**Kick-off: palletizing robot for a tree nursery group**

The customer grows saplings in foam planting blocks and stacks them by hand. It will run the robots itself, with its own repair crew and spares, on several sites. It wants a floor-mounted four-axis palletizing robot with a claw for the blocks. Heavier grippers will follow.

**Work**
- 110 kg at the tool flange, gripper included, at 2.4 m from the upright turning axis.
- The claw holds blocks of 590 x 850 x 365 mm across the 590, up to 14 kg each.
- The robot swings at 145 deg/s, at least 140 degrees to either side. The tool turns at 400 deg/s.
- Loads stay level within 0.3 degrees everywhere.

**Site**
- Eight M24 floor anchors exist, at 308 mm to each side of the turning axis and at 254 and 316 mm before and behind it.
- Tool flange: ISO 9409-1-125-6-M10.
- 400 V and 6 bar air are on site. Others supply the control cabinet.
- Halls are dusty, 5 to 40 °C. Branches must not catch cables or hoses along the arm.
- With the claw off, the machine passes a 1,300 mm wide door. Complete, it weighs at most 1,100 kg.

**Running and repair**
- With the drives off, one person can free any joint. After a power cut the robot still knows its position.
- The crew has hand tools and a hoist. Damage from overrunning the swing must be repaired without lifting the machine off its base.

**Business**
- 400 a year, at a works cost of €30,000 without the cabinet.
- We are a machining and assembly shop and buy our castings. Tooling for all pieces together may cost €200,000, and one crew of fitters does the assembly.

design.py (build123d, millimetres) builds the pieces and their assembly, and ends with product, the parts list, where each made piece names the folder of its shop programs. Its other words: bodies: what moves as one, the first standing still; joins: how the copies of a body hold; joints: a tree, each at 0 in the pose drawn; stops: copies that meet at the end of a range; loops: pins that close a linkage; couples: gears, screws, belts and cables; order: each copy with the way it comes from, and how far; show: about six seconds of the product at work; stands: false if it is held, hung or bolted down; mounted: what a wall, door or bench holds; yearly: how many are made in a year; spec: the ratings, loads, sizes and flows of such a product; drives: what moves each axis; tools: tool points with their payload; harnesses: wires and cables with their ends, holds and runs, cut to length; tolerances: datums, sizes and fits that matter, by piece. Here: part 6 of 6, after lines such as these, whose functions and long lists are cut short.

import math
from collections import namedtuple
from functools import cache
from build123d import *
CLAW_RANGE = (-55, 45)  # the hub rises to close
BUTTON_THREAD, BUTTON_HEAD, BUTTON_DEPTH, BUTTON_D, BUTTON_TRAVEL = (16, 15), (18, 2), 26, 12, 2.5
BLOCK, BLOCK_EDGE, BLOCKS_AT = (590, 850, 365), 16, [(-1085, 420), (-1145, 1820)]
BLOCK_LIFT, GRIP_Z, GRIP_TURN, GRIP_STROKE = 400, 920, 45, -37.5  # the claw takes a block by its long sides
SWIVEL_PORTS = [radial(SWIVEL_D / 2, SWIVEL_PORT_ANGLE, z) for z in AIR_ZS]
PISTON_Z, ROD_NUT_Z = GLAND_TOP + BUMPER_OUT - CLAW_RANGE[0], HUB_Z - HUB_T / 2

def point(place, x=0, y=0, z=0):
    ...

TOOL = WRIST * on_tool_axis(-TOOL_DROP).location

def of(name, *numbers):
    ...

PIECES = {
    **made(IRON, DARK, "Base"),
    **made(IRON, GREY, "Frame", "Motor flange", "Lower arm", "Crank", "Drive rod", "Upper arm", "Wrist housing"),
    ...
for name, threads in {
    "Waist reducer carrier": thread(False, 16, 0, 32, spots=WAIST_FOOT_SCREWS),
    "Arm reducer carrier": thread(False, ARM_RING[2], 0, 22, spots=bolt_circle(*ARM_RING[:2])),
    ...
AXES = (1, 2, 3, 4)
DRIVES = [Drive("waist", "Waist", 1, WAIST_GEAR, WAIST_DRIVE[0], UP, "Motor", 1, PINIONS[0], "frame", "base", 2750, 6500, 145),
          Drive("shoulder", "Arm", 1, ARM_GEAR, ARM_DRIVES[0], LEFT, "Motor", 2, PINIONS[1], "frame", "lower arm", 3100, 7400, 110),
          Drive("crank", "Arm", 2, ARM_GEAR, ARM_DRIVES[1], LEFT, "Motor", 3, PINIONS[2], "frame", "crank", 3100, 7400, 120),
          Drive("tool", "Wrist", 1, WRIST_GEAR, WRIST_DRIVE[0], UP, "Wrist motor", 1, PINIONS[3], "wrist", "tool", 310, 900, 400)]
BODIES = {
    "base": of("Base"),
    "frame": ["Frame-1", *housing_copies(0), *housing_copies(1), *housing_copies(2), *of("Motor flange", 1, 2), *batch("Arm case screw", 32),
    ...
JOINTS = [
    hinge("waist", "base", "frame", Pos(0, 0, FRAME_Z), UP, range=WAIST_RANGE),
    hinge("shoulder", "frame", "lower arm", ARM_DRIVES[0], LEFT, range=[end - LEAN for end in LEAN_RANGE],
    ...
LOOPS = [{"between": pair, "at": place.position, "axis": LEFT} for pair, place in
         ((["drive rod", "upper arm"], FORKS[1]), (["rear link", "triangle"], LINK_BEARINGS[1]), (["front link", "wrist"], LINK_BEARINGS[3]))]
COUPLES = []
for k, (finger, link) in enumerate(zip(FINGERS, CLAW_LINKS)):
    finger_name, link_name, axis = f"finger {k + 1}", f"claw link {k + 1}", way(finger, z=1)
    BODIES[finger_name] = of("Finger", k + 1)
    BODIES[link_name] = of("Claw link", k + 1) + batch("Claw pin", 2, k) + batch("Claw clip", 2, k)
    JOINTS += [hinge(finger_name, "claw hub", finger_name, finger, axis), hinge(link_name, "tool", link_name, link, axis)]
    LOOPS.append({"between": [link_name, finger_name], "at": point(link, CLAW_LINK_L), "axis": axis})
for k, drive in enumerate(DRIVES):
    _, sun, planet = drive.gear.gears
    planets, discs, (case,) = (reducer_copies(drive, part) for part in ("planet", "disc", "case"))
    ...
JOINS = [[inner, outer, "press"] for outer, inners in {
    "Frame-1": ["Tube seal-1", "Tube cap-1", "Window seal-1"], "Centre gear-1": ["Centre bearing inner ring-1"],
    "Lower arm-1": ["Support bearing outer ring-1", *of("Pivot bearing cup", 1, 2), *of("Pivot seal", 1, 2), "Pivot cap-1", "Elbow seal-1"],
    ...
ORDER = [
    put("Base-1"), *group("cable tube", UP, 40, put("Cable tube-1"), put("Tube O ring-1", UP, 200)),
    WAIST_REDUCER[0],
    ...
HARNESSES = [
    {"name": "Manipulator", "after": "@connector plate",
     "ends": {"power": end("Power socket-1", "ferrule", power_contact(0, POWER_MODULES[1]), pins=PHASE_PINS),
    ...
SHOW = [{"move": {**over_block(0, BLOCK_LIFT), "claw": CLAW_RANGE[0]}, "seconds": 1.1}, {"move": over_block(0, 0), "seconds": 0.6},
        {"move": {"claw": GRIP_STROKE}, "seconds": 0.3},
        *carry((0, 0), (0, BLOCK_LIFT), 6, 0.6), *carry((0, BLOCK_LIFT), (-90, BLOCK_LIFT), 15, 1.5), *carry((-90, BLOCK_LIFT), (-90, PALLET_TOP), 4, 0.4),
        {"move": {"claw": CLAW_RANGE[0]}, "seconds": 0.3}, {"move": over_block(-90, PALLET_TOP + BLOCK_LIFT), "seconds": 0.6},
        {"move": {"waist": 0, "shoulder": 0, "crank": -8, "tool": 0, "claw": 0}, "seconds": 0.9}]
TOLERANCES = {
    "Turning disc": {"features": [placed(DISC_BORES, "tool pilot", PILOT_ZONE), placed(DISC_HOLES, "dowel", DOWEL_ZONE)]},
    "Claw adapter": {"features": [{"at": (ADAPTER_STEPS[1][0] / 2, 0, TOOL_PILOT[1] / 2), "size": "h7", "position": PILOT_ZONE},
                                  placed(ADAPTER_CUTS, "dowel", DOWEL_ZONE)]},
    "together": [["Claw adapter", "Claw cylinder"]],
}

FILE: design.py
product = {
    "name": "Four-axis palletizing robot 110 kg / 2.4 m, with a claw for loads to 14 kg",
    "yearly": 400,
    "pieces": PIECES, "bodies": BODIES, "joins": JOINS, "joints": JOINTS, "loops": LOOPS, "couples": COUPLES,
    "stops": [*[{"joint": "claw", "at": end, "between": ["Claw piston-1", copy]} for end, copy in zip(CLAW_RANGE, of("Piston bumper", 1, 2))],
              *[{"joint": f"brake release {axis}", "at": end, "between": [f"Release button-{axis}", f"Release switch-{axis}"]}
                for axis in AXES for end in (0, BUTTON_TRAVEL)]],
    # Within the angle that the controller allows between the arms, weight and payload take 2,900 N m at the shoulder and 2,000 at the crank.
    # Rated torques hold up to the motors' rated speed; the top speeds are those of a cycle's short runs, at 310 V of back-EMF at most.
    # 110 kg is the flange's rating, 14 kg this light claw's. At 16 bar its toothed tips press with 660 N in all: at a friction of 0.4 they
    # hold 263 N, against 137 N at rest and 255 N at the waist's top speed and full reach.
    "drives": [*[{"joint": drive.joint, "by": [f"{drive.motor} {part}-{drive.number}" for part in ("stator", "rotor")],
                  "rated": drive.rated, "peak": drive.peak, "speed": drive.speed, "brake": True} for drive in DRIVES],
               {"joint": "claw", "by": ["Claw cylinder-1", "Claw piston-1"], "rated": 1500, "peak": 2000, "speed": 200}],
    "tools": [{"on": "Turning disc-1", "at": TOOL.position, "payload_kg": 110},
              {"on": "Crosshead-1", "at": point(TOOL, z=BLOCK[2] / 2 - GRIP_Z), "payload_kg": 14}],
    "tolerances": TOLERANCES, "harnesses": HARNESSES, "order": ORDER, "show": SHOW,
    "stands": False, "mounted": ["Base-1", "Block-2", "Pallet body-1"],  # the base is bolted down; far block and pallet only stand there
    "spec": {"grams": 925000 + 18000,  # the arm, and an estimate for the claw
             "loads": [{"in": "Claw cylinder-1", "bar": 18}],
             "flows": [{"of": "air", "bar": 16, "in": point(TOOL * port.location, z=-12), "out": point(TOOL, 0, 13, PISTON_Z + z)}
                       for port, z in zip(SWIVEL_PORTS, (-20, 40))]},
}
